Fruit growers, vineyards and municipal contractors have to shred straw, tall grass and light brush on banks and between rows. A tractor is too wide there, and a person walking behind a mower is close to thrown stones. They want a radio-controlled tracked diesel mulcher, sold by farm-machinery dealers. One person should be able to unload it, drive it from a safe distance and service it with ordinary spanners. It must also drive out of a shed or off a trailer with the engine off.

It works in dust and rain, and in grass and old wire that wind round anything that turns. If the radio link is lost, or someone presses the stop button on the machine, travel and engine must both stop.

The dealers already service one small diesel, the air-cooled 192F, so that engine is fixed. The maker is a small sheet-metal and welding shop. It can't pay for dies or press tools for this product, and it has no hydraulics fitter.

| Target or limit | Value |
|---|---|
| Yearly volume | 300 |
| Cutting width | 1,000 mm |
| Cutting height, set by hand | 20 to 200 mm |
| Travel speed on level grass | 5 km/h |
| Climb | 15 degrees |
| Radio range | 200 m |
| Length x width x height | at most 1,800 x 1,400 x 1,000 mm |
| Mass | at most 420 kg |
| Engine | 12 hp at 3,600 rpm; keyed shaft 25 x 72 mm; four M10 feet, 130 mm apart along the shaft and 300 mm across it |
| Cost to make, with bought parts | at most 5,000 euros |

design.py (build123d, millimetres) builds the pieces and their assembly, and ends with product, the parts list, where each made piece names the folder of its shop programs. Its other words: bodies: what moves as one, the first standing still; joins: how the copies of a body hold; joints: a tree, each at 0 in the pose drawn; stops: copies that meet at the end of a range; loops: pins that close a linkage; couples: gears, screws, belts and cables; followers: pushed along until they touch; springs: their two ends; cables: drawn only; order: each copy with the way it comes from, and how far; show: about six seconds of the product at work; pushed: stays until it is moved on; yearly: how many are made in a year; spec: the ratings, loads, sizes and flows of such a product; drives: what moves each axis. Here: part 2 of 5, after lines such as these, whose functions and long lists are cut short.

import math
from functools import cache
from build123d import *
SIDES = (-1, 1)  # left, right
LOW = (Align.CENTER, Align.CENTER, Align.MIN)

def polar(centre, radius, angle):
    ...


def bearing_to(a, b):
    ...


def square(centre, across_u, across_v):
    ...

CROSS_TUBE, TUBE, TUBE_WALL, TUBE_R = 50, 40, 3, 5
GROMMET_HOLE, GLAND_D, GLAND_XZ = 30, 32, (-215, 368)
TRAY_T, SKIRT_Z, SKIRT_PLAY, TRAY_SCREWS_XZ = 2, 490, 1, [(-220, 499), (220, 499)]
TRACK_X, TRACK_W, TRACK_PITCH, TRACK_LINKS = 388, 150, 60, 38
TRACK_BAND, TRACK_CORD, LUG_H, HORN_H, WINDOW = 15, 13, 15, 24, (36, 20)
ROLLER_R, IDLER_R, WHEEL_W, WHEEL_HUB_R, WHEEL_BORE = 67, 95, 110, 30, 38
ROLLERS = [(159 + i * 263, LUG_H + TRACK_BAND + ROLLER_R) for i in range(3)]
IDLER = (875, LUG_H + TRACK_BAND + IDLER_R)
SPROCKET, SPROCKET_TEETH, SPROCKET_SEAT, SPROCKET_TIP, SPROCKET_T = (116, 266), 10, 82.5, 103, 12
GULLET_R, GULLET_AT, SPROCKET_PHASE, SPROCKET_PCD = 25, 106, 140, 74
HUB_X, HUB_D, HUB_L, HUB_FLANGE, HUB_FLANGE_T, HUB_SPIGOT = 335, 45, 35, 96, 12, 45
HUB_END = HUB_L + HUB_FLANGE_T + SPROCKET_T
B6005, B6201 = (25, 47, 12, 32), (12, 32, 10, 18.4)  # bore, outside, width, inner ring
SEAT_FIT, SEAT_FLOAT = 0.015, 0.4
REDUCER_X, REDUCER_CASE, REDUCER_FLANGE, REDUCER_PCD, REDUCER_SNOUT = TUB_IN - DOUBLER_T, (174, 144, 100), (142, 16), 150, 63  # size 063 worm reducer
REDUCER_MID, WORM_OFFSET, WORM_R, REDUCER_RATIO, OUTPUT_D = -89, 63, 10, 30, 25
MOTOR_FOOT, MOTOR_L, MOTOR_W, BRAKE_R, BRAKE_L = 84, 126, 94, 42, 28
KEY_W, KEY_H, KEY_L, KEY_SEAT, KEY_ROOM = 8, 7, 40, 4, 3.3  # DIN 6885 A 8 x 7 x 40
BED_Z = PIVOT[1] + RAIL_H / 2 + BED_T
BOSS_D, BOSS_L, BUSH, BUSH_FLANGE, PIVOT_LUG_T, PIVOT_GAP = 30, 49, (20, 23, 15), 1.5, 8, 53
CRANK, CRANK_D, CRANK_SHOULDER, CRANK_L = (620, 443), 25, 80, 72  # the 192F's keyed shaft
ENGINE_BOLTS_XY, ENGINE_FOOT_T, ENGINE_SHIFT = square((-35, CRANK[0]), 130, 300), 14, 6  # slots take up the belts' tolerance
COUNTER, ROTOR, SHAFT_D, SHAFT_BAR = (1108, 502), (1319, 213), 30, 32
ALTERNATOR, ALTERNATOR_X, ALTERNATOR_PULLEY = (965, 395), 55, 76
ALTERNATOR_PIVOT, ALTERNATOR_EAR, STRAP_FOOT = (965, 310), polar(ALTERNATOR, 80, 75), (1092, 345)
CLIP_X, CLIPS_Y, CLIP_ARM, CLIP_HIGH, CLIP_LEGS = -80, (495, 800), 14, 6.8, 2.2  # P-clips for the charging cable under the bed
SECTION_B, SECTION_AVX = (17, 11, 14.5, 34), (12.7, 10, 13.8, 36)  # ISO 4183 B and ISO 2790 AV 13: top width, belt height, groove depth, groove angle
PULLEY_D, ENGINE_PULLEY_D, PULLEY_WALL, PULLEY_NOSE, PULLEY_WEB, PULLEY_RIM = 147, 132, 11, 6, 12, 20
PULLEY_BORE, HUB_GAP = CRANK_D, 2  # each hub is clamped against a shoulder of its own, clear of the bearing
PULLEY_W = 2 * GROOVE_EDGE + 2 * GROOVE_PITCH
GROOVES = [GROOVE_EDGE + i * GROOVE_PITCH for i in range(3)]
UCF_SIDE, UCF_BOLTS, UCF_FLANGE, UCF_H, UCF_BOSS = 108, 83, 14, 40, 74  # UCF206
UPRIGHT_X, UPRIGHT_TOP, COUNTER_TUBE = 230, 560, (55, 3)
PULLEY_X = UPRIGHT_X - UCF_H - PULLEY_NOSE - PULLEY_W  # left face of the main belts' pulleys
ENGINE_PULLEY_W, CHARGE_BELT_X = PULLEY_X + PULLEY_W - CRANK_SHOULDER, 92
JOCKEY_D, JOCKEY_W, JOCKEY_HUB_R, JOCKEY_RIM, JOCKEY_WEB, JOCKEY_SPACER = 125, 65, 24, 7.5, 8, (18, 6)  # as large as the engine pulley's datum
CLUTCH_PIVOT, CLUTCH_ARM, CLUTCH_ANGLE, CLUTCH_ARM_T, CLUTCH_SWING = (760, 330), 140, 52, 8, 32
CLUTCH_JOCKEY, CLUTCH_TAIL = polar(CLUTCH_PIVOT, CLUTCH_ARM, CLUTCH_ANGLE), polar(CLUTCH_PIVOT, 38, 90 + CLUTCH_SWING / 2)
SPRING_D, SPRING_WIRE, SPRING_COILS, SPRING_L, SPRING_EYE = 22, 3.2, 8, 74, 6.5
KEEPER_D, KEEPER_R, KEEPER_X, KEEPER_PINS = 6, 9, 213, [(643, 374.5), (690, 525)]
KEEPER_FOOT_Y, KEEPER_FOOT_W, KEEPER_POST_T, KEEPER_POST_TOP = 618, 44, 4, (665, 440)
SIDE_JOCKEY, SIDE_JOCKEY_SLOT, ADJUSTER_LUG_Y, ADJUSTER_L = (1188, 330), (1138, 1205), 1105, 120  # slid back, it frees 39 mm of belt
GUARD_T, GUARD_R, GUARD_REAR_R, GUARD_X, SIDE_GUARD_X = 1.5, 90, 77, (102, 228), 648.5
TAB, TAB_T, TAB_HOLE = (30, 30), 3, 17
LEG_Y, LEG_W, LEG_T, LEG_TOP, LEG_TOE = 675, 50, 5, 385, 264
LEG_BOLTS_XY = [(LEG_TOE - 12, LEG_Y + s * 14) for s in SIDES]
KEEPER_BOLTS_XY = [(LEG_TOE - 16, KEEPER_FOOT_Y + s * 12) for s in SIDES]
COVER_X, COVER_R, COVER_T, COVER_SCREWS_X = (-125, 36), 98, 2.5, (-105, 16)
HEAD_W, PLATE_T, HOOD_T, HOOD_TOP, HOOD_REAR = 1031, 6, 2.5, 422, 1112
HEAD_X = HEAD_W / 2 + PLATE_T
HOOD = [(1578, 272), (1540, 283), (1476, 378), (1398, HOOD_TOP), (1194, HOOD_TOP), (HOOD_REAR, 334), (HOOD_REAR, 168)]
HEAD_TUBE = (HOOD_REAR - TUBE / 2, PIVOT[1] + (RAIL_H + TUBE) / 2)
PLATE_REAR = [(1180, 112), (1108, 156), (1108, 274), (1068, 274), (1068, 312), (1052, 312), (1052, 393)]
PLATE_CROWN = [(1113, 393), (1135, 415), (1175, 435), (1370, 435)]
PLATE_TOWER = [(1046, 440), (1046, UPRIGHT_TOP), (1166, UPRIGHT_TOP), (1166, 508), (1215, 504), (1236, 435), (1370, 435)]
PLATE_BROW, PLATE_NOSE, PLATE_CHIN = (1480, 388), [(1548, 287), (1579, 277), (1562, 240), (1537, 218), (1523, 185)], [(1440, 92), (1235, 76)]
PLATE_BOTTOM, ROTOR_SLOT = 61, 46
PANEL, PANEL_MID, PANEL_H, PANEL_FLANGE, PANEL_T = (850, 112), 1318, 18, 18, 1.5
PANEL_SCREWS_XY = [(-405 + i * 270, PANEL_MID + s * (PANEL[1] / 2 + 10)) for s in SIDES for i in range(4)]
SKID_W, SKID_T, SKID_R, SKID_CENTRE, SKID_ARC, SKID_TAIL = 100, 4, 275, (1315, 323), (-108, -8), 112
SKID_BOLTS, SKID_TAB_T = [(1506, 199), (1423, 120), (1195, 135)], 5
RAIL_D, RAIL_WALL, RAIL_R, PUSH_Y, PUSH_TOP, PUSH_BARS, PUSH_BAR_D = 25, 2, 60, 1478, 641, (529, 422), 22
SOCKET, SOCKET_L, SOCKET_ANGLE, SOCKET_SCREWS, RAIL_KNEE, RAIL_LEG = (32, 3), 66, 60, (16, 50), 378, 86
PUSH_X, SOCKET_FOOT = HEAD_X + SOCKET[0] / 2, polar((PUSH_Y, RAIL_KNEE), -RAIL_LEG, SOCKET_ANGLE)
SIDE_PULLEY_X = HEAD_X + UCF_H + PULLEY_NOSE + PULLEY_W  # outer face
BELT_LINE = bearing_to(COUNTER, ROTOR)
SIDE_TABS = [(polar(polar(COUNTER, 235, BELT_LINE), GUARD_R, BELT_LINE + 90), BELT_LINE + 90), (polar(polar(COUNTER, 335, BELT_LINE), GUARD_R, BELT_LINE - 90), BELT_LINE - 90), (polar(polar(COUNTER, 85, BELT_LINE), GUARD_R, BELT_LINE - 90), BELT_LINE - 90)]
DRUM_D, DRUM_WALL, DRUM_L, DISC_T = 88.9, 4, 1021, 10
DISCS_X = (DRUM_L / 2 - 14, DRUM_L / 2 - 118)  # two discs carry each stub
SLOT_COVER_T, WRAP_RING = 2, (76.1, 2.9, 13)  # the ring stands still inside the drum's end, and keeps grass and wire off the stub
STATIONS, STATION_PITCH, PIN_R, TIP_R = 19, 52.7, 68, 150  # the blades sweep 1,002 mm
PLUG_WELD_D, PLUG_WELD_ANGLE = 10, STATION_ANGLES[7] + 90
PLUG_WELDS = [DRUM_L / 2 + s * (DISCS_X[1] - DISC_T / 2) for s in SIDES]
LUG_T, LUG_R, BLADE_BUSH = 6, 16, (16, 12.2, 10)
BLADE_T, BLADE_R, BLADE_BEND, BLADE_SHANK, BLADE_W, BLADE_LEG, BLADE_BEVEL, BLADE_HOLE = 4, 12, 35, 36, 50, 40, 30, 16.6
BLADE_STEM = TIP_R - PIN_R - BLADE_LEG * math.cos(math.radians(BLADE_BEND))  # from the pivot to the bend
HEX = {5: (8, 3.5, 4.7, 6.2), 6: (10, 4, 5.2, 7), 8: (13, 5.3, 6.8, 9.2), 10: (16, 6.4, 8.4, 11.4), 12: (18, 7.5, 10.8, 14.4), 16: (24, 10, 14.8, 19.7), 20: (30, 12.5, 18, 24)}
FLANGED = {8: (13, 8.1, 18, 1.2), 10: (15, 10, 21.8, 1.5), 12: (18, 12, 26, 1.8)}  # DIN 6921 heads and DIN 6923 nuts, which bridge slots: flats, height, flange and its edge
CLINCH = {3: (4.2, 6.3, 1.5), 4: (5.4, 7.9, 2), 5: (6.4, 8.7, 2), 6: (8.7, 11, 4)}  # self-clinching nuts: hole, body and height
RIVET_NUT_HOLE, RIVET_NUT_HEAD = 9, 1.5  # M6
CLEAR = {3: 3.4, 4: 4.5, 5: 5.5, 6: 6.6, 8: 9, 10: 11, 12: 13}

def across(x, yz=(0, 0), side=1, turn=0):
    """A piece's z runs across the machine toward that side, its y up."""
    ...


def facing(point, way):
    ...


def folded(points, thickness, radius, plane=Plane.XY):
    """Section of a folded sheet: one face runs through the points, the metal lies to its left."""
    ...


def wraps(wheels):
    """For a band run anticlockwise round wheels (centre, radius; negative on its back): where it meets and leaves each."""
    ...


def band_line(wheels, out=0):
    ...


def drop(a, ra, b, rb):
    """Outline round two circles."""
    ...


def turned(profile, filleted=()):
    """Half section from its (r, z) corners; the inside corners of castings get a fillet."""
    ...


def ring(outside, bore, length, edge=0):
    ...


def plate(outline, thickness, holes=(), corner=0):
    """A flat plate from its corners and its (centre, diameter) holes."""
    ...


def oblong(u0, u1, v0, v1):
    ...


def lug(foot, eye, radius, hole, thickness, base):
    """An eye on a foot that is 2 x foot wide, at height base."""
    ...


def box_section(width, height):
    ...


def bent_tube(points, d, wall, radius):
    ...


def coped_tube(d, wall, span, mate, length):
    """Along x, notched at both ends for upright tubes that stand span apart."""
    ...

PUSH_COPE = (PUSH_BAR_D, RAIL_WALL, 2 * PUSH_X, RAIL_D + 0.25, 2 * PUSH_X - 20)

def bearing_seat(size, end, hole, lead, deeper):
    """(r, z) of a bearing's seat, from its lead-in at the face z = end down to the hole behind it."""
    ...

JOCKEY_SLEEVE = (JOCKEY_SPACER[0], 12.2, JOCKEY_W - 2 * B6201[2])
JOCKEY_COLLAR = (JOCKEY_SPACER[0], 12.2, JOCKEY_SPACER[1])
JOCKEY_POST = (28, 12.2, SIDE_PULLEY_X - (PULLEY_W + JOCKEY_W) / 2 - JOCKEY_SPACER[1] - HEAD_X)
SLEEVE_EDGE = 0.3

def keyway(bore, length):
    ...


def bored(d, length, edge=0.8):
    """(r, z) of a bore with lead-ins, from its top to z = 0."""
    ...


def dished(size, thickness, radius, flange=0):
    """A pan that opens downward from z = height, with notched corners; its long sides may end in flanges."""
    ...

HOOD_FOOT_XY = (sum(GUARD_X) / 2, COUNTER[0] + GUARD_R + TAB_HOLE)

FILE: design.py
def make_strap_lug():
    return lug(TUBE / 2 - TUBE_R, STRAP_FOOT, 13, CLEAR[8], PLATE_T, HEAD_TUBE[1] + TUBE / 2)


def make_alternator_strap():
    swing, at = math.dist(ALTERNATOR_PIVOT, ALTERNATOR_EAR), bearing_to(ALTERNATOR_PIVOT, ALTERNATOR_EAR)
    arc = lambda *angles: Edge.make_three_point_arc(*[polar(ALTERNATOR_PIVOT, swing, at + a) for a in angles])
    with BuildPart() as part:
        with BuildSketch():
            SlotArc(arc(14, -10, -34), 24)
            add(drop(polar(ALTERNATOR_PIVOT, swing, at - 34), 11.5, STRAP_FOOT, 13))
            SlotArc(arc(13, 2, -9), CLEAR[8], mode=Mode.SUBTRACT)
            with Locations(STRAP_FOOT):
                Circle(CLEAR[8] / 2, mode=Mode.SUBTRACT)
        extrude(amount=PLATE_T)
    return part.part


def make_clutch_lug():
    return lug(28, CLUTCH_PIVOT, 18, BUSH[0] + 0.3, PIVOT_LUG_T, BED_Z)


def make_cable_post():
    return lug(20, (0, CLUTCH_TAIL[1]), 10, CLEAR[6], PLATE_T, BED_Z)


def make_clutch_arm():
    with BuildPart() as part:
        with BuildSketch():
            add(drop(CLUTCH_PIVOT, 23, CLUTCH_JOCKEY, 16))
            add(drop(polar(CLUTCH_PIVOT, 50, CLUTCH_ANGLE), 10, CLUTCH_TAIL, SPRING_EYE))  # the spring hooks into this finger
            for centre, d in ((CLUTCH_PIVOT, BOSS_D + 0.3), (CLUTCH_JOCKEY, 12.5), (CLUTCH_TAIL, 6)):
                with Locations(centre):
                    Circle(d / 2, mode=Mode.SUBTRACT)
        extrude(amount=CLUTCH_ARM_T)
    return part.part


def make_clutch_spring():
    return ring(SPRING_D, SPRING_D - 2 * SPRING_WIRE, SPRING_L)


KEEPER_PATH = [(x, *KEEPER_PINS[pin]) for x, pin in ((PULLEY_X + 2, 0), (KEEPER_X, 0), (KEEPER_X, 1), (PULLEY_X + 2, 1))]


def make_belt_keeper():
    return bent_tube(KEEPER_PATH, KEEPER_D, 0, KEEPER_R)


def make_keeper_post():
    x, knee, (y, top) = KEEPER_X + KEEPER_D / 2, BED_Z + 24, KEEPER_POST_TOP
    rear, front = (KEEPER_FOOT_Y + s * KEEPER_FOOT_W / 2 for s in SIDES)
    with BuildPart() as part:
        extrude(folded([(x, top), (x, BED_Z), (LEG_TOE, BED_Z)], KEEPER_POST_T, KEEPER_POST_T, Plane.XZ.offset(-rear)), amount=y + 13 - rear, dir=(0, 1, 0))
        with BuildSketch(Plane.YZ):
            Polygon((rear, BED_Z), (front, BED_Z), (front, knee), (y + 13, top), (y - 13, top), (rear, knee), align=None)
        extrude(amount=LEG_TOE, mode=Mode.INTERSECT)
        with Locations(*[(*p, BED_Z) for p in KEEPER_BOLTS_XY]):
            Hole(CLEAR[6] / 2)
    return part.part


def dishes(d, width, hub, boss, rim, web):
    """(r, z) of a cast wheel's two dished faces, each from the hub to the rim; the dishes have 3 degrees of draft."""
    deep, slope = (width - web) / 2, math.tan(math.radians(3))
    lower = [(boss - deep * slope, 0), (boss, deep), (d / 2 - rim, deep), (d / 2 - rim + deep * slope, 0), (d / 2, 0)]
    upper = [(boss - (deep + hub - width) * slope, hub), *[(r, width - z) for r, z in lower[1:]]]
    return lower, upper


JOCKEY_HOLE = 25
JOCKEY_FACES = dishes(JOCKEY_D, JOCKEY_W, JOCKEY_W, JOCKEY_HUB_R, JOCKEY_RIM, JOCKEY_WEB)
JOCKEY_SEATS = [bearing_seat(B6201, JOCKEY_W, JOCKEY_HOLE, 0.5, deeper) for deeper in (0, SEAT_FLOAT)]


def make_jockey_roller():
    lower, upper = JOCKEY_FACES
    with BuildPart() as part:
        revolve(turned(lower + upper[::-1] + JOCKEY_SEATS[0] + [(r, JOCKEY_W - z) for r, z in JOCKEY_SEATS[1][::-1]], lower[1:3] + upper[1:3]), Axis.Z)
    return part.part


def make_jockey_sleeve():
    return ring(*JOCKEY_SLEEVE, SLEEVE_EDGE)


def make_jockey_collar():
    return ring(*JOCKEY_COLLAR, SLEEVE_EDGE)


def make_jockey_post():
    return ring(*JOCKEY_POST, SLEEVE_EDGE)


def make_adjuster_lug():
    return lug(15, (0, JOCKEY_POST[0] / 2 + 2), 12, 10, 10, 0)


def groove_floor(section):
    return section[0] - 2 * section[2] * math.tan(math.radians(section[3] / 2))


def pulley_faces(d, width, hub, bore):
    return dishes(d, width, hub, bore / 2 + PULLEY_WALL, PULLEY_RIM, PULLEY_WEB)


def pulley(d, width, hub, bore, grooves):
    lower, upper = pulley_faces(d, width, hub, bore)
    vees = [p for z, s in grooves for p in ((d / 2, z - s[0] / 2), (d / 2 - s[2], z - groove_floor(s) / 2), (d / 2 - s[2], z + groove_floor(s) / 2), (d / 2, z + s[0] / 2))]
    with BuildPart() as part:
        revolve(turned(lower + vees + upper[::-1] + bored(bore, hub), lower[1:3] + upper[1:3]), Axis.Z)
        add(keyway(bore, hub), mode=Mode.SUBTRACT)
    return part.part


SHAFT_PULLEY = (PULLEY_D, PULLEY_W, PULLEY_W + PULLEY_NOSE - HUB_GAP, PULLEY_BORE, [(z, SECTION_B) for z in GROOVES])
ENGINE_PULLEY = (ENGINE_PULLEY_D, ENGINE_PULLEY_W, CRANK_L + 2, CRANK_D, [(CHARGE_BELT_X - CRANK_SHOULDER, SECTION_AVX)] + [(PULLEY_X - CRANK_SHOULDER + z, SECTION_B) for z in GROOVES])


def make_shaft_pulley():
    return pulley(*SHAFT_PULLEY)


def make_engine_pulley():
    return pulley(*ENGINE_PULLEY)


END_WASHER_T, END_TAP, KEY_FROM_END, SHAFT_EDGE = 4, 26, 34, 1
SHOULDER_X, STUB_X = HEAD_X + 1, DISCS_X[1] - DISC_T - 10
# Shafts along x: their ends, the shoulders behind the journals, and the ends that are keyed
COUNTER_SHAFT = ((PULLEY_X + 2, SIDE_PULLEY_X - 2), {-1: UPRIGHT_X - 1, 1: SHOULDER_X}, SIDES)
DRIVE_STUB = ((STUB_X, SIDE_PULLEY_X - 2), {1: SHOULDER_X}, [1])
IDLE_STUB = ((-HEAD_X - UCF_H - 2, -STUB_X), {-1: -SHOULDER_X}, [])


def make_end_washer():
    return ring(44, CLEAR[10], END_WASHER_T)


def shaft_end(span, shoulders, keyed, side):
    """(r, distance from that end) up to where the bar keeps its size."""
    r, bar, e = SHAFT_D / 2, SHAFT_BAR / 2, SHAFT_EDGE
    if side not in shoulders:
        return [(bar - e, 0), (bar, e)]
    journal, seat, step = abs(span[side > 0] - shoulders[side]), SHAFT_PULLEY[2] - 2, PULLEY_BORE / 2
    tip = [(step - e, 0), (step, e), (step, seat), (r - 0.3, seat), (r, seat + 0.3)] if side in keyed else [(r - e, 0), (r, e)]
    return tip + [(r, journal), (bar, journal)]


def shaft(span, shoulders, keyed):
    """Each keyed end has a keyseat on top and an M10 hole."""
    with BuildPart() as part:
        with BuildSketch():
            left, right = ([(span[s > 0] - s * u, r) for r, u in shaft_end(span, shoulders, keyed, s)] for s in SIDES)
            Polygon((span[0], 0), (span[1], 0), *right, *left[::-1], align=None)
        revolve(axis=Axis.X)
        for side in keyed:
            end = span[side > 0]
            with BuildSketch(Plane.XY.offset(PULLEY_BORE / 2)):
                with Locations((end - side * KEY_FROM_END, 0)):
                    SlotOverall(KEY_L, KEY_W)
            extrude(amount=-KEY_SEAT, mode=Mode.SUBTRACT)
            with Locations(across(end, side=side)):
                Hole(10 / 2, END_TAP)
    return part.part


def make_cross_shaft():
    return shaft(*COUNTER_SHAFT)


def make_drive_stub():
    return shaft(*DRIVE_STUB)


CENTRE_HOLE = 6  # 60 degrees


def make_idle_stub():
    with BuildPart() as part:
        add(shaft(*IDLE_STUB))
        with Locations(across(IDLE_STUB[0][0])):
            Cone(CENTRE_HOLE / 2, 0, CENTRE_HOLE * math.cos(math.radians(30)), align=LOW, mode=Mode.SUBTRACT)
    return part.part


SHAFT_TUBE_L = HEAD_W / 2 - UPRIGHT_X - 3 * PLATE_T


def make_shaft_tube():
    return ring(COUNTER_TUBE[0], COUNTER_TUBE[0] - 2 * COUNTER_TUBE[1], SHAFT_TUBE_L)


def bearing_holes(centre):
    return [(p, CLEAR[10]) for p in square(centre, UCF_BOLTS, UCF_BOLTS)]


def make_tube_flange():
    return plate(oblong(-55, 55, -55, 55), PLATE_T, bearing_holes((0, 0)) + [((0, 0), ROTOR_SLOT)], corner=10)


def make_upright():
    seat, knee, crest = HEAD_TUBE[1] + TUBE / 2, HOOD[5], HOOD[4]
    outline = [(HOOD_REAR - TUBE + 2, seat), (HOOD_REAR, seat), knee, polar(crest, -12, bearing_to(knee, crest)), (1166, 450), *PLATE_TOWER[2::-1]]
    return plate(outline, PLATE_T, bearing_holes(COUNTER) + [(COUNTER, ROTOR_SLOT)])


# ---------------------------------------------------------------- guards

LONG_GUARD, SIDE_GUARD = [(CRANK, GUARD_REAR_R), (COUNTER, GUARD_R)], [(COUNTER, GUARD_R), (ROTOR, GUARD_R)]
GUARD_LINE = bearing_to(CRANK, COUNTER)


def make_long_guard_band():
    front = COUNTER[0] + GUARD_R
    with BuildPart() as part:
        with BuildSketch():
            add(Face(band_line(LONG_GUARD)))
            add(Face(band_line(LONG_GUARD, -GUARD_T)), mode=Mode.SUBTRACT)
            Polygon(CRANK, polar(CRANK, 120, 200), (CRANK[0], 300), (front + 20, 300), (front + 20, COUNTER[1]), COUNTER, align=None, mode=Mode.SUBTRACT)
            Polygon(*oblong(front - GUARD_T, front, HOOD_TOP + 0.5, COUNTER[1]), align=None)
        extrude(amount=GUARD_X[1] - GUARD_X[0])
    return part.part


def make_long_guard_face():
    with BuildSketch() as petal:  # one curved vane of the whirl
        with BuildLine():
            ThreePointArc((24, 0), (46, 9), (64, -4))
            ThreePointArc((64, -4), (63, -13), (55, -13))
            ThreePointArc((55, -13), (42, -4), (24, -3))
            Line((24, -3), (24, 0))
        make_face()
    with BuildPart() as part:
        with BuildSketch():
            add(Face(band_line(LONG_GUARD)))
            Polygon((1056, 600), (1000, 525), (994, 470), (1000, 380), (1250, 380), (1250, 600), align=None, mode=Mode.SUBTRACT)
            with Locations(CRANK):
                Circle(7, mode=Mode.SUBTRACT)
                with PolarLocations(0, 8, start_angle=20):
                    add(petal.sketch, mode=Mode.SUBTRACT)
            with Locations(*[Pos(*polar(CRANK, 90 + 46 * i, GUARD_LINE)) * Rot(0, 0, GUARD_LINE) for i in range(6)]):
                for s in SIDES:
                    add(drop((0, s * 58), 8, (38, s * 20), 4), mode=Mode.SUBTRACT)
        extrude(amount=GUARD_T)
    return part.part


def make_guard_leg():
    x = GUARD_X[1] + GUARD_T
    with BuildPart() as part:
        extrude(folded([(x, LEG_TOP), (x, BED_Z), (LEG_TOE, BED_Z)], LEG_T, 6, Plane.XZ.offset(-LEG_Y)), amount=LEG_W / 2, both=True)
        with Locations(*[(*p, BED_Z) for p in LEG_BOLTS_XY]):
            Hole(CLEAR[6] / 2)
    return part.part


def make_side_guard_band():
    with BuildPart() as part:
        with BuildSketch():
            add(Face(band_line(SIDE_GUARD)))
            add(Face(band_line(SIDE_GUARD, -GUARD_T)), mode=Mode.SUBTRACT)
            with Locations(Pos(*COUNTER) * Rot(0, 0, BELT_LINE)):  # open at the jockey roller
                Polygon(*oblong(115, 275, -2 * GUARD_R, 0), align=None, mode=Mode.SUBTRACT)
        extrude(amount=SIDE_GUARD_X - HEAD_X - 0.5)
    return part.part


def make_side_guard_face():
    middle = polar(COUNTER, 186, BELT_LINE - 6)
    with BuildPart() as part:
        with BuildSketch():
            add(Face(band_line(SIDE_GUARD)))
            with Locations(COUNTER, ROTOR):
                Circle(8, mode=Mode.SUBTRACT)
                with PolarLocations(0, 6, start_angle=8):
                    add(drop((38, 0), 3.5, (58, 0), 7), mode=Mode.SUBTRACT)
            for start in (95, 275):
                SlotArc(Edge.make_three_point_arc(*[polar(middle, 55, start + a) for a in (0, 72, 144)]), 7, mode=Mode.SUBTRACT)
            with Locations(polar(COUNTER, 98, BELT_LINE + 30)):
                RegularPolygon(22, 3, rotation=BELT_LINE + 90, mode=Mode.SUBTRACT)
        extrude(amount=GUARD_T)
    return part.part


def make_guard_tab():
    with BuildPart() as part:
        with BuildSketch() as face:
            Rectangle(*TAB, align=(Align.MIN, Align.CENTER))
            fillet(face.vertices().group_by(Axis.X)[-1], 10)
            with Locations((TAB_HOLE, 0)):
                Circle(CLEAR[6] / 2, mode=Mode.SUBTRACT)
        extrude(amount=TAB_T)
    return part.part


COVER_SEAT = HEAD_TUBE[1] + TUBE / 2 + RIVET_NUT_HEAD
COVER_FRONT = ALTERNATOR[0] + COVER_R


def make_alternator_cover():
    with BuildPart() as part:
        with BuildSketch():
            with Locations(ALTERNATOR):
                Circle(COVER_R)
                Circle(COVER_R - COVER_T, mode=Mode.SUBTRACT)
            Polygon(ALTERNATOR, polar(ALTERNATOR, 150, 160), polar(ALTERNATOR, 200, 230), polar(ALTERNATOR, 200, 300), polar(ALTERNATOR, 150, 0), align=None, mode=Mode.SUBTRACT)
            add(folded([(COVER_FRONT - COVER_T, ALTERNATOR[1]), (COVER_FRONT - COVER_T, COVER_SEAT), (HOOD_REAR - 8, COVER_SEAT)], COVER_T, COVER_T))
        extrude(amount=COVER_X[1] - COVER_X[0])
        with Locations(*[facing((HEAD_TUBE[0], COVER_SEAT + COVER_T, x - COVER_X[0]), (0, 1, 0)) for x in COVER_SCREWS_X]):
            Hole(CLEAR[6] / 2, COVER_T)
    return part.part


def make_cover_end():
    with BuildPart() as part:
        with BuildSketch():
            with BuildLine():
                rear, front = polar(ALTERNATOR, COVER_R, 160), polar(ALTERNATOR, COVER_R, 0)
                ThreePointArc(rear, polar(ALTERNATOR, COVER_R, 90), front)
                Polyline(front, (COVER_FRONT, COVER_SEAT + 6), (ALTERNATOR[0] - 50, COVER_SEAT + 6), rear)
            make_face()
            with Locations((ALTERNATOR[0], ALTERNATOR[1] + 12)):
                Circle(5, mode=Mode.SUBTRACT)
                with PolarLocations(0, 8):
                    add(drop((18, 0), 2, (46, 0), 6), mode=Mode.SUBTRACT)
        extrude(amount=GUARD_T)
    return part.part


# ---------------------------------------------------------------- head


def end_plate(top, holes):
    left, right = (ROTOR[0] + s * ROTOR_SLOT / 2 for s in SIDES)
    with BuildPart() as part:
        with BuildSketch():
            with BuildLine():
                Polyline(*PLATE_REAR, *top)
                ThreePointArc(top[-1], PLATE_BROW, PLATE_NOSE[0])
                Polyline(*PLATE_NOSE)
                ThreePointArc(PLATE_NOSE[-1], PLATE_CHIN[0], (right, PLATE_BOTTOM))
                Line((right, PLATE_BOTTOM), (right, ROTOR[1]))
                ThreePointArc((right, ROTOR[1]), (ROTOR[0], ROTOR[1] + ROTOR_SLOT / 2), (left, ROTOR[1]))
                Line((left, ROTOR[1]), (left, PLATE_BOTTOM))
                ThreePointArc((left, PLATE_BOTTOM), PLATE_CHIN[1], PLATE_REAR[0])
            make_face()
            for centre, d in bearing_holes(ROTOR) + [(p, CLEAR[10]) for p in SKID_BOLTS] + holes:
                with Locations(centre):
                    Circle(d / 2, mode=Mode.SUBTRACT)
        extrude(amount=PLATE_T)
    return part.part


def make_left_end_plate():
    return end_plate(PLATE_CROWN, [])

SIDE_TAB_SCREWS = [polar(p, TAB_HOLE, way) for p, way in SIDE_TABS]


def make_right_end_plate():
    with BuildPart() as part:
        add(end_plate(PLATE_TOWER, bearing_holes(COUNTER) + [(COUNTER, ROTOR_SLOT)] + [(p, 6) for p in SIDE_TAB_SCREWS]))
        with BuildSketch():
            with Locations((sum(SIDE_JOCKEY_SLOT) / 2, SIDE_JOCKEY[1])):
                SlotCenterToCenter(SIDE_JOCKEY_SLOT[1] - SIDE_JOCKEY_SLOT[0], CLEAR[12])
        extrude(amount=PLATE_T, mode=Mode.SUBTRACT)
    return part.part


def make_hood():
    with BuildPart() as part:
        extrude(folded(HOOD, HOOD_T, 4, Plane.YZ), amount=HEAD_W / 2, both=True)
        for spots, d in ((PANEL_SCREWS_XY, 5), ([HOOD_FOOT_XY], 6)):
            with Locations(*[(*p, HOOD_TOP) for p in spots]):
                Hole(CLINCH[d][0] / 2, HOOD_T)
    return part.part


def make_head_tube():
    with BuildPart() as part:
        extrude(box_section(TUBE, TUBE), amount=HEAD_W / 2, both=True)
        with Locations(*[facing((0, TUBE / 2, x), (0, 1, 0)) for x in COVER_SCREWS_X]):
            Hole(RIVET_NUT_HOLE / 2, TUBE_WALL)
    return part.part


def make_top_panel():
    with BuildPart() as part:
        add(dished((*PANEL, PANEL_H), PANEL_T, PANEL_T, PANEL_FLANGE))
        with Locations(*[(x, y - PANEL_MID) for x, y in PANEL_SCREWS_XY]):
            Hole(CLEAR[5] / 2)
    return part.part


def skid_section(depth):
    """The skid's sole and what lies depth above it."""
    sole, top = ([polar(SKID_CENTRE, r, a) for a in (SKID_ARC[0], -60, SKID_ARC[1])] for r in (SKID_R, SKID_R - depth))
    with BuildSketch() as section:
        with BuildLine():
            ThreePointArc(*sole)
            ThreePointArc(*top)
            Line(sole[2], top[2])
            Polyline(sole[0], *[polar(p[0], SKID_TAIL, SKID_ARC[0] - 90) for p in (sole, top)], top[0])
        make_face()
    return section.sketch


def make_skid():
    with BuildPart() as part:
        extrude(skid_section(SKID_T), amount=SKID_W / 2, both=True, dir=(0, 0, 1))
    return part.part


def skid_tab(bolts):
    with BuildPart() as part:
        with BuildSketch():
            for bolt in bolts:
                add(drop(bolt, 17, polar(bolt, 90, bearing_to(SKID_CENTRE, bolt)), 26))
            add(skid_section(90), mode=Mode.INTERSECT)
            add(skid_section(SKID_T), mode=Mode.SUBTRACT)
            with Locations(*bolts):
                Circle(CLEAR[10] / 2, mode=Mode.SUBTRACT)
        extrude(amount=SKID_TAB_T / 2, both=True)
    return part.part


def make_front_skid_tab():
    return skid_tab(SKID_BOLTS[:1])


def make_middle_skid_tab():
    return skid_tab(SKID_BOLTS[1:2])


def make_rear_skid_tab():
    return skid_tab(SKID_BOLTS[2:])


def make_slot_cover():
    half, ear, foot = ROTOR_SLOT / 2 + 8, UCF_BOLTS / 2 + 13, PLATE_BOTTOM + 4 - ROTOR[1]
    outline = [(-ear, ear), (-ear, -ear), (-half, -ear), (-half, foot), (half, foot), (half, -ear), (ear, -ear), (ear, ear)]
    return plate(outline, SLOT_COVER_T, bearing_holes((0, 0)) + [((0, 0), SHAFT_BAR + 3)], corner=5)


def make_wrap_ring():
    return ring(WRAP_RING[0], WRAP_RING[0] - 2 * WRAP_RING[1], WRAP_RING[2])


RAIL_HALF = [(PUSH_X, *SOCKET_FOOT), (PUSH_X, PUSH_Y, RAIL_KNEE), (PUSH_X, PUSH_Y, PUSH_TOP)]
RAIL_PATH = RAIL_HALF + [(-x, y, z) for x, y, z in RAIL_HALF[::-1]]


def make_push_rail():
    return bent_tube(RAIL_PATH, RAIL_D, RAIL_WALL, RAIL_R)


def make_push_bar():
    return coped_tube(*PUSH_COPE)


def make_rail_socket():
    with BuildPart() as part:
        add(ring(SOCKET[0], SOCKET[0] - 2 * SOCKET[1], SOCKET_L))
        with Locations(*[across(SOCKET[0] / 2, (0, z)) for z in SOCKET_SCREWS]):
            Hole(CLEAR[8] / 2, 2 * SOCKET[1])
    return part.part


def make_rotor_drum():
    # Lugs and stubs are welded in an indexing jig. Then the journals are ground between centres, and the rotor is balanced to G6.3.
    with BuildPart() as part:  # the trim weights are left off
        add(ring(DRUM_D, DRUM_D - 2 * DRUM_WALL, DRUM_L))
        with Locations(*[facing((0, 0, z), (*polar((0, 0), 1, PLUG_WELD_ANGLE), 0)) for z in PLUG_WELDS]):
            Hole(PLUG_WELD_D / 2)
    return part.part


def make_rotor_disc():
    return ring(DRUM_D - 2 * DRUM_WALL - 0.3, SHAFT_BAR + 0.3, DISC_T)


def make_blade_lug():
    with BuildPart() as part:
        with BuildSketch():
            add(drop((20, 0), 22, (PIN_R, 0), LUG_R))
            Circle(DRUM_D / 2, mode=Mode.SUBTRACT)
            with Locations((PIN_R, 0)):
                Circle(12.5 / 2, mode=Mode.SUBTRACT)
        extrude(amount=LUG_T)
    return part.part


def make_blade_bush():
    return ring(*BLADE_BUSH, SLEEVE_EDGE)


BLADE_EYE = polar((0, 0), BLADE_STEM, 180 - BLADE_BEND)  # (x, z) of the pivot on the shank's back
BLADE_PLACE = Plane((BLADE_EYE[0], 0, BLADE_EYE[1]), x_dir=(-BLADE_EYE[0], 0, -BLADE_EYE[1]), z_dir=(math.sin(math.radians(BLADE_BEND)), 0, math.cos(math.radians(BLADE_BEND))))


def make_blade():
    """The cutting leg lies on z = 0 along +x, bevelled on both edges; the shank is bent up from it."""
    tail, land = BLADE_SHANK / 2, BLADE_T / math.tan(math.radians(BLADE_BEVEL))
    with BuildPart() as part:
        extrude(folded([polar((0, 0), BLADE_STEM + tail, 180 - BLADE_BEND), (0, 0), (BLADE_LEG, 0)], BLADE_T, BLADE_R, Plane.XZ), amount=BLADE_SHANK / 2, both=True)
        with BuildSketch():
            Polygon((8, -tail), (16, -BLADE_W / 2), (BLADE_LEG, -BLADE_W / 2), (BLADE_LEG, BLADE_W / 2), (16, BLADE_W / 2), (8, tail), align=None)
        extrude(amount=BLADE_T)
        with BuildSketch(BLADE_PLACE):
            Rectangle(2 * tail, 2 * BLADE_SHANK, align=(Align.MAX, Align.CENTER))
            Circle(tail, mode=Mode.SUBTRACT)
            Circle(BLADE_HOLE / 2)
        extrude(amount=BLADE_T, mode=Mode.SUBTRACT)
        with BuildSketch(Plane.YZ):
            for s in SIDES:
                Polygon((s * BLADE_W / 2, 0), (s * BLADE_W / 2, BLADE_T), (s * (BLADE_W / 2 - land), BLADE_T), align=None)
        extrude(amount=BLADE_LEG, mode=Mode.SUBTRACT)
    return part.part


# ---------------------------------------------------------------- standard parts


def hexagon(flats, height):
    corner = flats / math.sqrt(3)
    edge = (corner - flats / 2) * 0.6
    with BuildPart() as part:
        with BuildSketch():
            RegularPolygon(corner, 6)
        extrude(amount=height)
        revolve(turned([(0, 0), (corner + 0.1, 0), (corner + 0.1, height - edge), (flats / 2 - 0.3, height), (0, height)]), Axis.Z, mode=Mode.INTERSECT)
    return part.part


def shank(d, length):
    return turned([(0, 0), (0, -length), (d / 2 - 0.4, -length), (d / 2, 0.4 - length), (d / 2, 0)])


@cache
def make_hex_bolt(d, length):
    with BuildPart() as part:
        add(hexagon(*HEX[d][:2]))
        revolve(shank(d, length), Axis.Z)
    return part.part


@cache
def make_nut(d, locking=False):
    flats, _, height, over = HEX[d]
    with BuildPart() as part:
        add(hexagon(flats, height))
        if locking:
            with Locations((0, 0, height)):
                Cone(0.46 * flats, 0.4 * flats, over - height, align=LOW)
        Hole(d / 2)
    return part.part


def flanged_hexagon(flats, height, flange, edge):
    with BuildPart() as part:
        add(hexagon(flats, height))
        revolve(turned([(0, 0), (flange / 2, 0), (flange / 2, edge), (0, edge + flange / 5)]), Axis.Z)
    return part.part


def make_flange_bolt(d, length):
    with BuildPart() as part:
        add(flanged_hexagon(*FLANGED[d]))
        revolve(shank(d, length), Axis.Z)
    return part.part


def make_flange_nut(d):
    with BuildPart() as part:  # the teeth under the flange are left off
        add(flanged_hexagon(*FLANGED[d]))
        Hole(d / 2)
    return part.part


@cache
def make_thin_nut(d):
    with BuildPart() as part:
        add(hexagon(HEX[d][0], d / 2))
        Hole(d / 2)
    return part.part


@cache
def make_clinch_nut(d):
    shank_d, body, high = CLINCH[d]
    with BuildPart() as part:
        revolve(turned([(d / 2, -0.9), (shank_d / 2, -0.9), (shank_d / 2, 0), (body / 2, 0), (body / 2, high), (d / 2, high)]), Axis.Z)
    return part.part


def make_rivet_nut():  # as set: its neck has folded to a collar behind the wall
    r, collar = RIVET_NUT_HOLE / 2, -TUBE_WALL - 1.6
    with BuildPart() as part:
        revolve(turned([(3.6, RIVET_NUT_HEAD), (6.5, RIVET_NUT_HEAD), (6.5, 0), (r, 0), (r, -TUBE_WALL), (6.1, -TUBE_WALL), (6.1, collar), (r, collar), (r, -11.2), (3, -11.2), (3, -4.7), (3.6, -4.7)]), Axis.Z)
    return part.part


ROUND_HEADS = {3: (5.6, 2.4), 4: (8, 3.1)}  # ISO 7045


@cache
def make_screw(d, length):
    head, high = ROUND_HEADS[d]
    with BuildPart() as part:
        revolve(turned([(0, 0), (head / 2, 0), (head / 2, 0.3 * high), (0.42 * head, 0.7 * high), (0.26 * head, high), (0, high)]), Axis.Z)
        revolve(shank(d, length), Axis.Z)
        with BuildSketch(Plane.XY.offset(high)):
            Rectangle(0.9 * d, 0.2 * d)
            Rectangle(0.2 * d, 0.9 * d)
        extrude(amount=-0.6 * high, mode=Mode.SUBTRACT)
    return part.part


def make_thumb_screw():
    with BuildPart() as part:
        revolve(turned([(0, 0), (5, 0), (5, 3), (8, 3), (8, 8), (7, 9), (0, 9)]), Axis.Z)
        with PolarLocations(8.6, 12), Locations((0, 0, 3)):
            Cylinder(1.2, 6, align=LOW, mode=Mode.SUBTRACT)
        revolve(shank(6, 10), Axis.Z)
    return part.part


PIVOT_SHOULDER, PIVOT_THREAD = 70, 27


def make_pivot_screw():
    with BuildPart() as part:
        add(hexagon(30, 14))
        revolve(shank(BUSH[0] - 0.05, PIVOT_SHOULDER), Axis.Z)
        revolve(shank(16, PIVOT_SHOULDER + PIVOT_THREAD), Axis.Z)
    return part.part


def make_pivot_bush():
    with BuildPart() as part:
        revolve(turned([(BUSH[0] / 2 + 0.03, BUSH_FLANGE), (BUSH[0] / 2 + 0.03, -BUSH[2]), (BUSH[1] / 2, -BUSH[2]), (BUSH[1] / 2, 0), (BOSS_D / 2, 0), (BOSS_D / 2, BUSH_FLANGE)]), Axis.Z)
    return part.part


CASTLE_H, SPLIT_PIN_AT = 19, 15.5


def make_castle_nut():
    with BuildPart() as part:
        add(hexagon(HEX[16][0], 13))
        Cylinder(11, CASTLE_H, align=LOW)
        Hole(16 / 2)
        with Locations((0, 0, 13)), PolarLocations(0, 3, angular_range=180):
            Box(30, 4.5, 10, align=LOW, mode=Mode.SUBTRACT)
    return part.part


def make_split_pin():
    with BuildPart() as part:
        with Locations((-14.5, 0, 0)):
            Sphere(3.5)
            Cylinder(1.9, 27.5, rotation=(0, 90, 0), align=LOW)
        with Locations(*[facing((12, 0, 0), (1, 2 * s, 0)) for s in SIDES]):  # the legs are spread after fitting
            Cylinder(1.2, 8, align=LOW)
    return part.part


def make_key():
    with BuildPart() as part:
        with BuildSketch():
            SlotOverall(KEY_L, KEY_W)
        extrude(amount=KEY_H)
    return part.part


def make_inner_ring(size):
    return ring(size[3], size[0], size[2])


def make_outer_ring(size):
    return ring(size[1], size[3] + 0.2, size[2])


def make_bearing_housing():
    with BuildPart() as part:
        with BuildSketch():
            RectangleRounded(UCF_SIDE, UCF_SIDE, (UCF_SIDE - UCF_BOLTS) / 2)
        extrude(amount=UCF_FLANGE)
        fillet(part.edges().group_by(Axis.Z)[-1], 1.5)
        revolve(turned([(0, UCF_FLANGE), (40, UCF_FLANGE), (39, 23), (UCF_BOSS / 2 - 0.6, 23), (UCF_BOSS / 2 - 0.6, 26), (UCF_BOSS / 2, 26), (UCF_BOSS / 2, 31), (0, 31)]), Axis.Z)
        with Locations(facing((0, 0, 19), (0, 1, 0))):  # grease nipple
            Cylinder(3.5, 44, align=LOW)
            Cylinder(2.2, 49, align=LOW)
        Hole(19.9)
        Hole(31, 8)
        with GridLocations(UCF_BOLTS, UCF_BOLTS, 2, 2):
            Hole(12 / 2)
    return part.part


GRUB_Z = UCF_H - 5
GRUBS = [facing((*polar((0, 0), SHAFT_D / 2 + 5, a), GRUB_Z), (*polar((0, 0), 1, a), 0)) for a in (30, 150)]


def make_bearing_insert():
    with BuildPart() as part:
        with Locations((0, 0, 2)):
            Cylinder(19.85, UCF_H - 2, align=LOW)
        Hole(SHAFT_D / 2)
        with Locations(*GRUBS):
            Hole(6 / 2, 8)
    return part.part


def make_grub_screw():
    with BuildPart() as part:
        revolve(turned([(0, 0), (3, 0), (3, -4), (2, -5), (0, -5)]), Axis.Z)
        with BuildSketch():
            RegularPolygon(3 / math.sqrt(3), 6)
        extrude(amount=-2, mode=Mode.SUBTRACT)
    return part.part


def make_bearing_cap():
    with BuildPart() as part:
        r = UCF_BOSS / 2
        bead = [(r, 26), (r - 0.6, 26), (r - 0.6, 25), (r, 23)]  # snaps into the housing's groove
        revolve(turned([*bead, (39.5, 23), (39.5, 33), (33, 36), (31, 60), (28, 63), (0, 63), (0, 61), (29, 59), (31, 34), (r, 32)]), Axis.Z)
    return part.part


def make_grommet():
    with BuildPart() as part:
        r, wall = GROMMET_HOLE / 2, TRAY_T
        revolve(turned([(r - 3, -2), (r + 0.5, -2), (r + 1.5, 0), (r, 0), (r, wall), (r + 3, wall), (r + 3, wall + 2), (r - 3, wall + 2)]), Axis.Z)
    return part.part


def make_gland():  # M32 x 1.5
    with BuildPart() as part:
        add(hexagon(36, 22))
        revolve(turned([(0, -9), (GLAND_D / 2, -9), (GLAND_D / 2, 22), (17, 22), (17, 27), (12, 35), (0, 35)]), Axis.Z)
        Hole(10.9)
    return part.part


def make_gland_nut():
    with BuildPart() as part:
        add(hexagon(41, 6))
        Hole(GLAND_D / 2)
    return part.part


def make_cable_clip():
    with BuildPart() as part:
        with BuildSketch(Plane.XZ):
            Rectangle(CLIP_ARM + 7.5, CLIP_LEGS, align=(Align.MIN, Align.MIN))
            with Locations((0, CLIP_HIGH)):
                Circle(CLIP_HIGH)
                Circle(4, mode=Mode.SUBTRACT)
        extrude(amount=7.5, both=True)
        with Locations((CLIP_ARM, 0)):
            Hole(6.4 / 2)
    return part.part


def make_belt(wheels, section):
    """The belt's back runs on the pulleys' outside diameters."""
    top, low = section[0] / 2, section[0] / 2 - section[1] * math.tan(math.radians(section[3] / 2))
    cut = lambda centre, radius, angle: Face(Wire.make_polygon([(*polar(centre, radius - depth, angle), z) for depth, z in ((0, -top), (0, top), (section[1], low), (section[1], -low))]))
    runs = wraps(wheels)
    with BuildPart() as part:
        for (centre, radius, start, turn), after in zip(runs, runs[1:] + runs[:1]):
            revolve(cut(centre, radius, start), Axis((*centre, 0), (0, 0, math.copysign(1, turn))), abs(turn))
            strand = Vector(polar(*after[:3])) - Vector(polar(centre, radius, start + turn))
            extrude(cut(centre, radius, start + turn), amount=strand.length, dir=strand)
    return part.part


MAIN_BELT = [(CRANK, ENGINE_PULLEY_D / 2), (CLUTCH_JOCKEY, -JOCKEY_D / 2), (COUNTER, PULLEY_D / 2)]
SIDE_BELT = [(COUNTER, PULLEY_D / 2), (SIDE_JOCKEY, -JOCKEY_D / 2), (ROTOR, PULLEY_D / 2)]
CHARGE_BELT = [(CRANK, ENGINE_PULLEY_D / 2), (ALTERNATOR, ALTERNATOR_PULLEY / 2)]
TRACK_WHEELS = [(SPROCKET, SPROCKET_SEAT), (ROLLERS[0], ROLLER_R), (IDLER, IDLER_R)]
TREAD = [(-13, 14), (11, 14), (23, 34), (23, 74), (9, 74), (7, 44), (-7, 40), (-11, 58), (-23, 58), (-23, 30)]  # a hooked lug: along and across the track


def make_track():
    cord = band_line(TRACK_WHEELS, TRACK_CORD)
    tooth = cord.param_at_point((*polar(SPROCKET, SPROCKET_SEAT + TRACK_CORD, SPROCKET_PHASE), 0))
    link = lambda i: Plane(cord @ ((tooth + i / TRACK_LINKS) % 1), x_dir=(way := cord % ((tooth + i / TRACK_LINKS) % 1)), z_dir=way.cross(Vector(0, 0, 1))).location
    back = TRACK_BAND - TRACK_CORD
    with BuildPart() as part:
        with BuildSketch():
            add(Face(band_line(TRACK_WHEELS, TRACK_BAND)))
            add(Face(band_line(TRACK_WHEELS)), mode=Mode.SUBTRACT)
        extrude(amount=TRACK_W / 2, both=True)
        for s in SIDES:
            with BuildPart(mode=Mode.PRIVATE) as tread:
                for z, shrink in ((back - 4, 1), (back + LUG_H, 0.7)):
                    with BuildSketch(Plane.XY.offset(z)):
                        Polygon(*[(u * shrink, s * (50 + (v - 50) * (2 + shrink) / 3)) for u, v in TREAD], align=None)
                loft(ruled=True)
            with BuildPart(mode=Mode.PRIVATE) as horn:
                for z, size in ((3 - TRACK_CORD, (26, 14)), (-TRACK_CORD - HORN_H, (7, 6))):
                    with BuildSketch(Plane.XY.offset(z)), Locations((0, s * 26)):
                        Rectangle(*size)
                loft(ruled=True)
            for piece, phase in ((tread, 0.5 + s / 4), (horn, 0.5)):  # the two rows of lugs are half a pitch apart
                with Locations(*[link(i + phase) for i in range(TRACK_LINKS)]):
                    add(piece.part)
        with Locations(*[link(i) for i in range(TRACK_LINKS)]):
            Box(*WINDOW, 44, mode=Mode.SUBTRACT)
        split(bisect_by=Plane.XZ, keep=Keep.BOTTOM)  # the lugs lie flat on the ground
    return part.part


# ---------------------------------------------------------------- gearmotor: z is the output, the flange seats on z = 0

WORM_AXIS = Plane((WORM_OFFSET, 0, REDUCER_MID), x_dir=(0, 0, 1), z_dir=(0, 1, 0))
OUTPUT_SHOULDER, OUTPUT_TAIL, WORM_TAIL = HUB_X - REDUCER_X, REDUCER_MID - 43, -64
OUTPUT_END = OUTPUT_SHOULDER + HUB_END
OUTPUT_THREAD, WASHER_16, HUB_WASHER = (OUTPUT_END - 2, OUTPUT_END + 30), 3, (40, 17, 6)
FLANGE_HOLES = [polar((0, 0), REDUCER_PCD / 2, 45 + 90 * i) for i in range(4)]


def make_reducer_case():
    long, high, wide = REDUCER_CASE
    neck, nose = REDUCER_MID + wide / 2, OUTPUT_SHOULDER - 5
    with BuildPart() as part:
        with BuildSketch(Plane.XY.offset(REDUCER_MID)), Locations(((long - high) / 2, 0)):
            RectangleRounded(long, high, 22)
        extrude(amount=wide / 2, both=True)
        with BuildSketch():
            RectangleRounded(REDUCER_FLANGE[0], REDUCER_FLANGE[0], 16)
        extrude(amount=-REDUCER_FLANGE[1])
        revolve(turned([(0, neck), (48, neck), (48, 0), (REDUCER_SNOUT / 2, 0), (REDUCER_SNOUT / 2, nose - 5), (28, nose), (0, nose)]), Axis.Z)
        with Locations(WORM_AXIS.offset(high / 2 - 12).location):
            Cylinder(MOTOR_W / 2, MOTOR_FOOT - high / 2 + 12, align=LOW)
        with Locations((0, 0, OUTPUT_TAIL - 0.2)):
            Cylinder(15.1, nose - OUTPUT_TAIL + 1, align=LOW, mode=Mode.SUBTRACT)
        with Locations((0, 0, REDUCER_MID)):
            Cylinder(WORM_OFFSET - WORM_R + 3, 34, mode=Mode.SUBTRACT)
        with Locations(WORM_AXIS.offset(WORM_TAIL - 0.2).location):
            Cylinder(WORM_R + 0.1, MOTOR_FOOT - WORM_TAIL + 1, align=LOW, mode=Mode.SUBTRACT)
        with Locations(*FLANGE_HOLES):
            Hole(10 / 2, REDUCER_FLANGE[1])
    return part.part


def make_reducer_output():
    wheel = WORM_OFFSET - WORM_R - 0.5
    with BuildPart() as part:
        revolve(turned([(0, OUTPUT_TAIL), (15, OUTPUT_TAIL), (15, REDUCER_MID - 12), (wheel, REDUCER_MID - 12), (wheel, REDUCER_MID + 12), (15, REDUCER_MID + 12), (15, OUTPUT_SHOULDER), (OUTPUT_D / 2, OUTPUT_SHOULDER), (OUTPUT_D / 2, OUTPUT_THREAD[0]), (8, OUTPUT_THREAD[0]), (8, OUTPUT_THREAD[1]), (0, OUTPUT_THREAD[1])]), Axis.Z)
        with BuildSketch(Plane((OUTPUT_D / 2, 0, OUTPUT_SHOULDER + 28), x_dir=(0, 0, 1), z_dir=(1, 0, 0))):
            SlotOverall(KEY_L, KEY_W)
        extrude(amount=-KEY_SEAT, mode=Mode.SUBTRACT)
        with Locations(facing((0, 0, OUTPUT_END + HUB_WASHER[2] + SPLIT_PIN_AT), (1, 0, 0))):
            Hole(1.9)
    return part.part


def make_motor_rotor():
    """Worm, magnet rotor and brake disc on one shaft."""
    top = MOTOR_FOOT + MOTOR_L
    with BuildPart() as part:
        revolve(turned([(0, WORM_TAIL), (WORM_R, WORM_TAIL), (WORM_R, MOTOR_FOOT + 18), (27, MOTOR_FOOT + 18), (27, top - 18), (WORM_R, top - 18), (WORM_R, top + 4), (32, top + 4), (32, top + 10), (0, top + 10)]), Axis.Z)
    return part.part


def make_motor_stator():
    with BuildPart() as part:
        with BuildSketch(Plane.XY.offset(MOTOR_FOOT)) as face:
            Rectangle(MOTOR_W, MOTOR_W)
            chamfer(face.vertices(), 14)
        extrude(amount=MOTOR_L)
        Hole(WORM_R + 0.1, 400)
        with Locations((0, 0, MOTOR_FOOT + MOTOR_L / 2)):
            Cylinder(27.5, MOTOR_L - 30, mode=Mode.SUBTRACT)
    return part.part


def make_motor_brake():
    with BuildPart() as part:
        with Locations((0, 0, MOTOR_FOOT + MOTOR_L)):
            Cylinder(BRAKE_R, BRAKE_L, align=LOW)
            Cylinder(33, 10.3, align=LOW, mode=Mode.SUBTRACT)
    return part.part


# ---------------------------------------------------------------- diesel engine: x along the crankshaft, which lies in y = z = 0

ENGINE_BASE = BED_Z - CRANK[1]
CASE_X, COWL_X, RECOIL_X = (-110, 70), -190, -249
CASE_OUTLINE = [(-108, ENGINE_BASE), (108, ENGINE_BASE), (116, -70), (138, 0), (128, 80), (80, 122), (-80, 122), (-108, 60), (-132, -10), (-116, -80)]
COWL_OUTLINE = [(-95, -152), (120, -152), (178, -30), (205, 100), (150, 148), (85, 150), (75, 205), (-106, 205), (-160, 125), (-222, 95), (-222, -5), (-160, -80)]
FILTER_XY, FILTER_R, MUFFLER, MUFFLER_R, MUFFLER_X = (-266, -12), 69, (-170, 241), 64, (-150, 115)
TANK_X, TANK_Y, TANK_Z, TANK_CAP_XY = (-165, 80), (98, 242), (156, 326), (-22, 196)
STARTER, STARTER_R, INTAKE_Z, INTAKE_X, GRIP_ANGLE = (-152, 62), 38, 264, -136, 24
HEAD_TOP, ROCKER_XY, ROCKER_TOP, INJECTOR_XY, PUMP = 280, (-10, 14), 336, (-8, -52), (20, 122, 84)
VALVE, VALVE_R, VALVE_HEX, VALVE_L = (PUMP[0], PUMP[1] + 18, PUMP[2] + 26), 15, (22, 14), 50  # on the pump's inlet
COWL_SEAL, COWL_FLANGE, COWL_SHOULDER = 5, 4, [(0, 0.9), (30, 0.88), (52, 0.85), (65, 0.8), (71, 0.745)]  # depth from the flange, share of the outline
COWL_SCREWS, RECOIL_SCREWS = [(-153, 121), (-212, 14), (-110, -123), (126, -122), (191, 86)], [polar((0, 0), 108, GRIP_ANGLE + a) for a in (45, 135, 225, 315)]
SHIELD_R, SHIELD_ROWS, SHIELD_PITCH = MUFFLER_R + 7, [(88, 32, 5), (116, 56, 4), (144, 32, 5), (180, 128, 3)], 48  # angle, first hole, count
SHIELD_SCREWS = [Pos(0, 0, z) * Rot(0, 0, 161) * Pos(SHIELD_R, 0) * Rot(0, 90, 0) for z in (96, 192)]
INTAKE_SCREWS = [polar((FILTER_XY[1], INTAKE_Z), s * 32, 120) for s in SIDES]
TANK_STRAPS_X, DIPSTICKS = (-78, 8), [facing((-25, s * 108, -66), (0, s, 0.75)) for s in SIDES]


def make_crankcase():
    with BuildPart() as part:
        with BuildSketch(Plane.YZ.offset(CASE_X[0])) as side:
            Polygon(*CASE_OUTLINE, align=None)
            fillet(side.vertices().filter_by(lambda v: v.Y > ENGINE_BASE + 1), 24)
        extrude(amount=CASE_X[1] - CASE_X[0])
        with BuildSketch(*[Plane.YZ.offset(x) for x in (-98, -44, -10, CASE_X[1] - 22)]) as ribs:
            Polygon(*[(1.04 * y, z) for y, z in CASE_OUTLINE], align=None)
            fillet(ribs.vertices().filter_by(lambda v: v.Y > ENGINE_BASE + 1), 24)
        extrude(amount=5)
        with Locations((-25, 0, ENGINE_BASE)):  # feet
            Box(170, 336, ENGINE_FOOT_T, align=LOW)
        with BuildSketch(Plane.YZ.offset(CASE_X[1])):  # bearing boss and cover bolts
            Circle(42)
            with Locations((-85, 50), (-55, 100), (0, 106), (60, 102), (110, 66), (118, -10), (98, -85), (0, -125), (-98, -85), (-112, -10)):
                RegularPolygon(8, 6)
        extrude(amount=7)
        with BuildSketch(Plane.YZ.offset(CASE_X[1])), PolarLocations(66, 8, start_angle=22.5):  # the cover's ribs
            Rectangle(52, 5)
        extrude(amount=4)
        with Locations((-22, 0, 122)):  # barrel and its fins
            Box(110, 104, HEAD_TOP - 122, align=LOW)
        with BuildSketch(*[Plane.XY.offset(HEAD_TOP - 13 * i) for i in range(12)]), Locations((-22, 0)):
            RectangleRounded(156, 146, 22)
        extrude(amount=-5)
        with BuildSketch(Plane.XY.offset(HEAD_TOP)), Locations(ROCKER_XY):  # rocker cover
            RectangleRounded(112, 88, 22)
        extrude(amount=ROCKER_TOP - HEAD_TOP, taper=6)
        fillet(part.edges().group_by(Axis.Z)[-1], 10)
        with BuildSketch(Plane.XY.offset(HEAD_TOP)), Locations((-22, 0)), GridLocations(122, 108, 2, 2):  # head nuts
            RegularPolygon(9, 6)
        extrude(amount=14)
        with BuildSketch(Plane.XY.offset(HEAD_TOP)), Locations((-82, 0)), GridLocations(0, 10, 1, 8):  # fins over the inlet
            Rectangle(26, 4)
        extrude(amount=16)
        with BuildSketch(Plane.XY.offset(128)), Locations((52, 0)):  # air shield
            RectangleRounded(26, 156, 11)
        extrude(amount=92)
        with Locations(across(INTAKE_X, (FILTER_XY[1], INTAKE_Z))):  # inlet port
            Cone(22, 26, 62, align=LOW)
        with Locations((*INJECTOR_XY, HEAD_TOP - 2), PUMP):  # injector and injection pump
            Cylinder(11, 46, align=LOW)
            Cylinder(7, 58, align=LOW)
        add(bent_tube([(*INJECTOR_XY, 330), (*INJECTOR_XY, 356), (64, -20, 335), (72, 86, 300), (72, 86, 152), (*PUMP[:2], 152), (*PUMP[:2], 136)], 6, 0, 6))
        with Locations(facing(VALVE, (0, -1, 0))):  # the pump's inlet
            Cylinder(8, VALVE[1] - PUMP[1], align=LOW)
        with Locations(*DIPSTICKS):  # oil fillers
            Cylinder(14, 36, align=LOW)
        with Locations(across(0)):
            Hole(17.6)
        with Locations(*[(x, y - CRANK[0], ENGINE_BASE) for x, y in ENGINE_BOLTS_XY]):
            Hole(CLEAR[10] / 2, ENGINE_FOOT_T)
    return part.part


def make_dipstick():
    with BuildPart() as part:
        with Locations((0, 0, 36)):
            Cylinder(13, 6, align=LOW)
        with BuildSketch(Plane.YZ), Locations((0, 47)):
            RectangleRounded(22, 20, 6)
        extrude(amount=3, both=True)
    return part.part


def make_fuel_valve():  # held open by its coil
    with BuildPart() as part:
        add(hexagon(*VALVE_HEX))
        with Locations((0, 0, VALVE_HEX[1])):
            Cylinder(VALVE_R, VALVE_L - VALVE_HEX[1], align=LOW)
    return part.part


def make_engine_screw():
    with BuildPart() as part:
        Cylinder(6.5, 1.2, align=LOW)
        add(hexagon(8, 6))
    return part.part


def cowl_section(x, size=1):
    with BuildSketch(Plane.YZ.offset(x)) as section:
        Polygon(*[(y * size, z * size) for y, z in COWL_OUTLINE], align=None)
        fillet(section.vertices(), 30 * size)
    return section.sketch


def make_cowl_seal():
    with BuildPart() as part:
        extrude(cowl_section(CASE_X[0]), amount=-COWL_SEAL)
    return part.part


CRANK_END = CRANK_SHOULDER + CRANK_L


def make_crankshaft():
    with BuildPart() as part:
        revolve(turned([(0, CASE_X[0] + 0.2), (17.5, CASE_X[0] + 0.2), (17.5, CRANK_SHOULDER), (CRANK_D / 2, CRANK_SHOULDER), (CRANK_D / 2, CRANK_END), (0, CRANK_END)]), Axis.Z)
        with BuildSketch(Plane((0, CRANK_D / 2, CRANK_END - KEY_FROM_END), x_dir=(0, 0, 1), z_dir=(0, 1, 0))):
            SlotOverall(KEY_L, KEY_W)
        extrude(amount=-KEY_SEAT, mode=Mode.SUBTRACT)
        with Locations((0, 0, CRANK_END)):
            Hole(10 / 2, END_TAP)
    return part.part


def make_fan_cowl():
    flange = CASE_X[0] - COWL_SEAL - COWL_FLANGE
    with BuildPart() as part:
        extrude(cowl_section(flange), amount=COWL_FLANGE)
        loft([cowl_section(flange - depth, size) for depth, size in COWL_SHOULDER])
        with BuildSketch():  # recoil starter
            Polygon((COWL_X + 12, 0), (COWL_X + 12, 116), (COWL_X - 3, 116), (COWL_X - 3, 100), (COWL_X - 10, 99), (RECOIL_X + 2, 93), (RECOIL_X + 2, 47), (RECOIL_X, 45), (RECOIL_X, 0), align=None)
            fillet([v for v in vertices() if abs(v.Y - 93) < 0.01], 11)
        revolve(axis=Axis.X)
        with BuildSketch(Plane.YZ.offset(COWL_X - 12), Plane.YZ.offset(COWL_X - 31)):  # air slots
            with PolarLocations(101, 30, start_angle=GRIP_ANGLE + 35, angular_range=270):
                Rectangle(22, 7)
        extrude(amount=-15, mode=Mode.SUBTRACT)
    return part.part


def make_starter_grip():
    with BuildPart() as part:
        with BuildSketch(Plane.YZ.offset(COWL_X - 20)):
            with Locations(polar((0, 0), 128, GRIP_ANGLE)):
                SlotOverall(86, 22, rotation=GRIP_ANGLE + 90)
            with Locations(polar((0, 0), 114, GRIP_ANGLE)):
                SlotOverall(32, 24, rotation=GRIP_ANGLE)
        extrude(amount=-24)
        fillet(part.faces().sort_by(Axis.X)[0].edges(), 4)
    return part.part


def make_air_cleaner():
    r, port = FILTER_R, (FILTER_XY[1], INTAKE_Z)
    soft = [(r - 5, 130), (r - 2, 304), (60, 322), (44, 378)]
    half = turned([(0, 130), soft[0], (r - 1, 208), (r + 3, 208), (r + 3, 214), (r + 1, 214), (r + 1, 222), (r, 222), soft[1], (38, 307), (38, 322), soft[2], (60, 362), (63, 362), (63, 366), (48, 368), soft[3], (0, 380)], soft)
    with BuildPart() as part:
        with Locations(FILTER_XY):
            add(Solid.revolve(half.face(), 360, Axis.Z))
            with Locations((0, 0, 205)), PolarLocations(r + 1, 3, start_angle=110):  # bowl clips
                Box(11, 14, 42)
        with BuildSketch(Plane.YZ.offset(INTAKE_X)), Locations(port):
            Circle(21)
        extrude(amount=FILTER_XY[0] - INTAKE_X)
        with BuildSketch(Plane.YZ.offset(INTAKE_X)):
            for p in INTAKE_SCREWS:
                add(drop(port, 28, p, 10))
        extrude(amount=-8)
    return part.part


def make_muffler():
    with BuildPart() as part:
        with Locations(across(MUFFLER_X[0], MUFFLER)):
            add(Solid.revolve(turned([(0, -4), (46, -4), (52, 0), (MUFFLER_R + 3, 0), (MUFFLER_R + 3, 5), (MUFFLER_R, 5), (MUFFLER_R, 260), (MUFFLER_R + 3, 260), (MUFFLER_R + 3, 265), (52, 265), (46, 269), (0, 269)]).face(), 360, Axis.Z))
        with Locations(across(MUFFLER_X[0], MUFFLER, -1)):  # tail pipe
            Cylinder(18, 60, align=LOW)
            with Locations((0, 0, 60)):
                Hole(16, 52)
        with Locations(across(MUFFLER_X[0] - 46, MUFFLER, -1) * Rot(32, 0, 0)):  # its mouth is cut aslant, against rain
            Box(50, 50, 30, align=LOW, mode=Mode.SUBTRACT)
        add(bent_tube([(88, MUFFLER[0] + 30, 252), (88, -10, 252), (56, -10, 252)], 42, 0, 24))
    return part.part


def make_heat_shield():
    with BuildPart() as part:
        with BuildSketch():
            Circle(SHIELD_R)
            Circle(SHIELD_R - 1, mode=Mode.SUBTRACT)
            Polygon((0, 0), polar((0, 0), 200, -70), polar((0, 0), 200, 0), polar((0, 0), 200, 55), align=None, mode=Mode.SUBTRACT)
        extrude(amount=253)
        with Locations(*[Pos(0, 0, first + SHIELD_PITCH * i) * Rot(0, 0, angle) * Pos(SHIELD_R, 0) * Rot(0, 90, 0) for angle, first, count in SHIELD_ROWS for i in range(count)]):
            Hole(8, 4)
        with Locations(*[screw * Pos(0, 0, MUFFLER_R - SHIELD_R) for screw in SHIELD_SCREWS]):  # posts
            Cylinder(4, SHIELD_R - MUFFLER_R - 0.5, align=LOW)
    return part.part
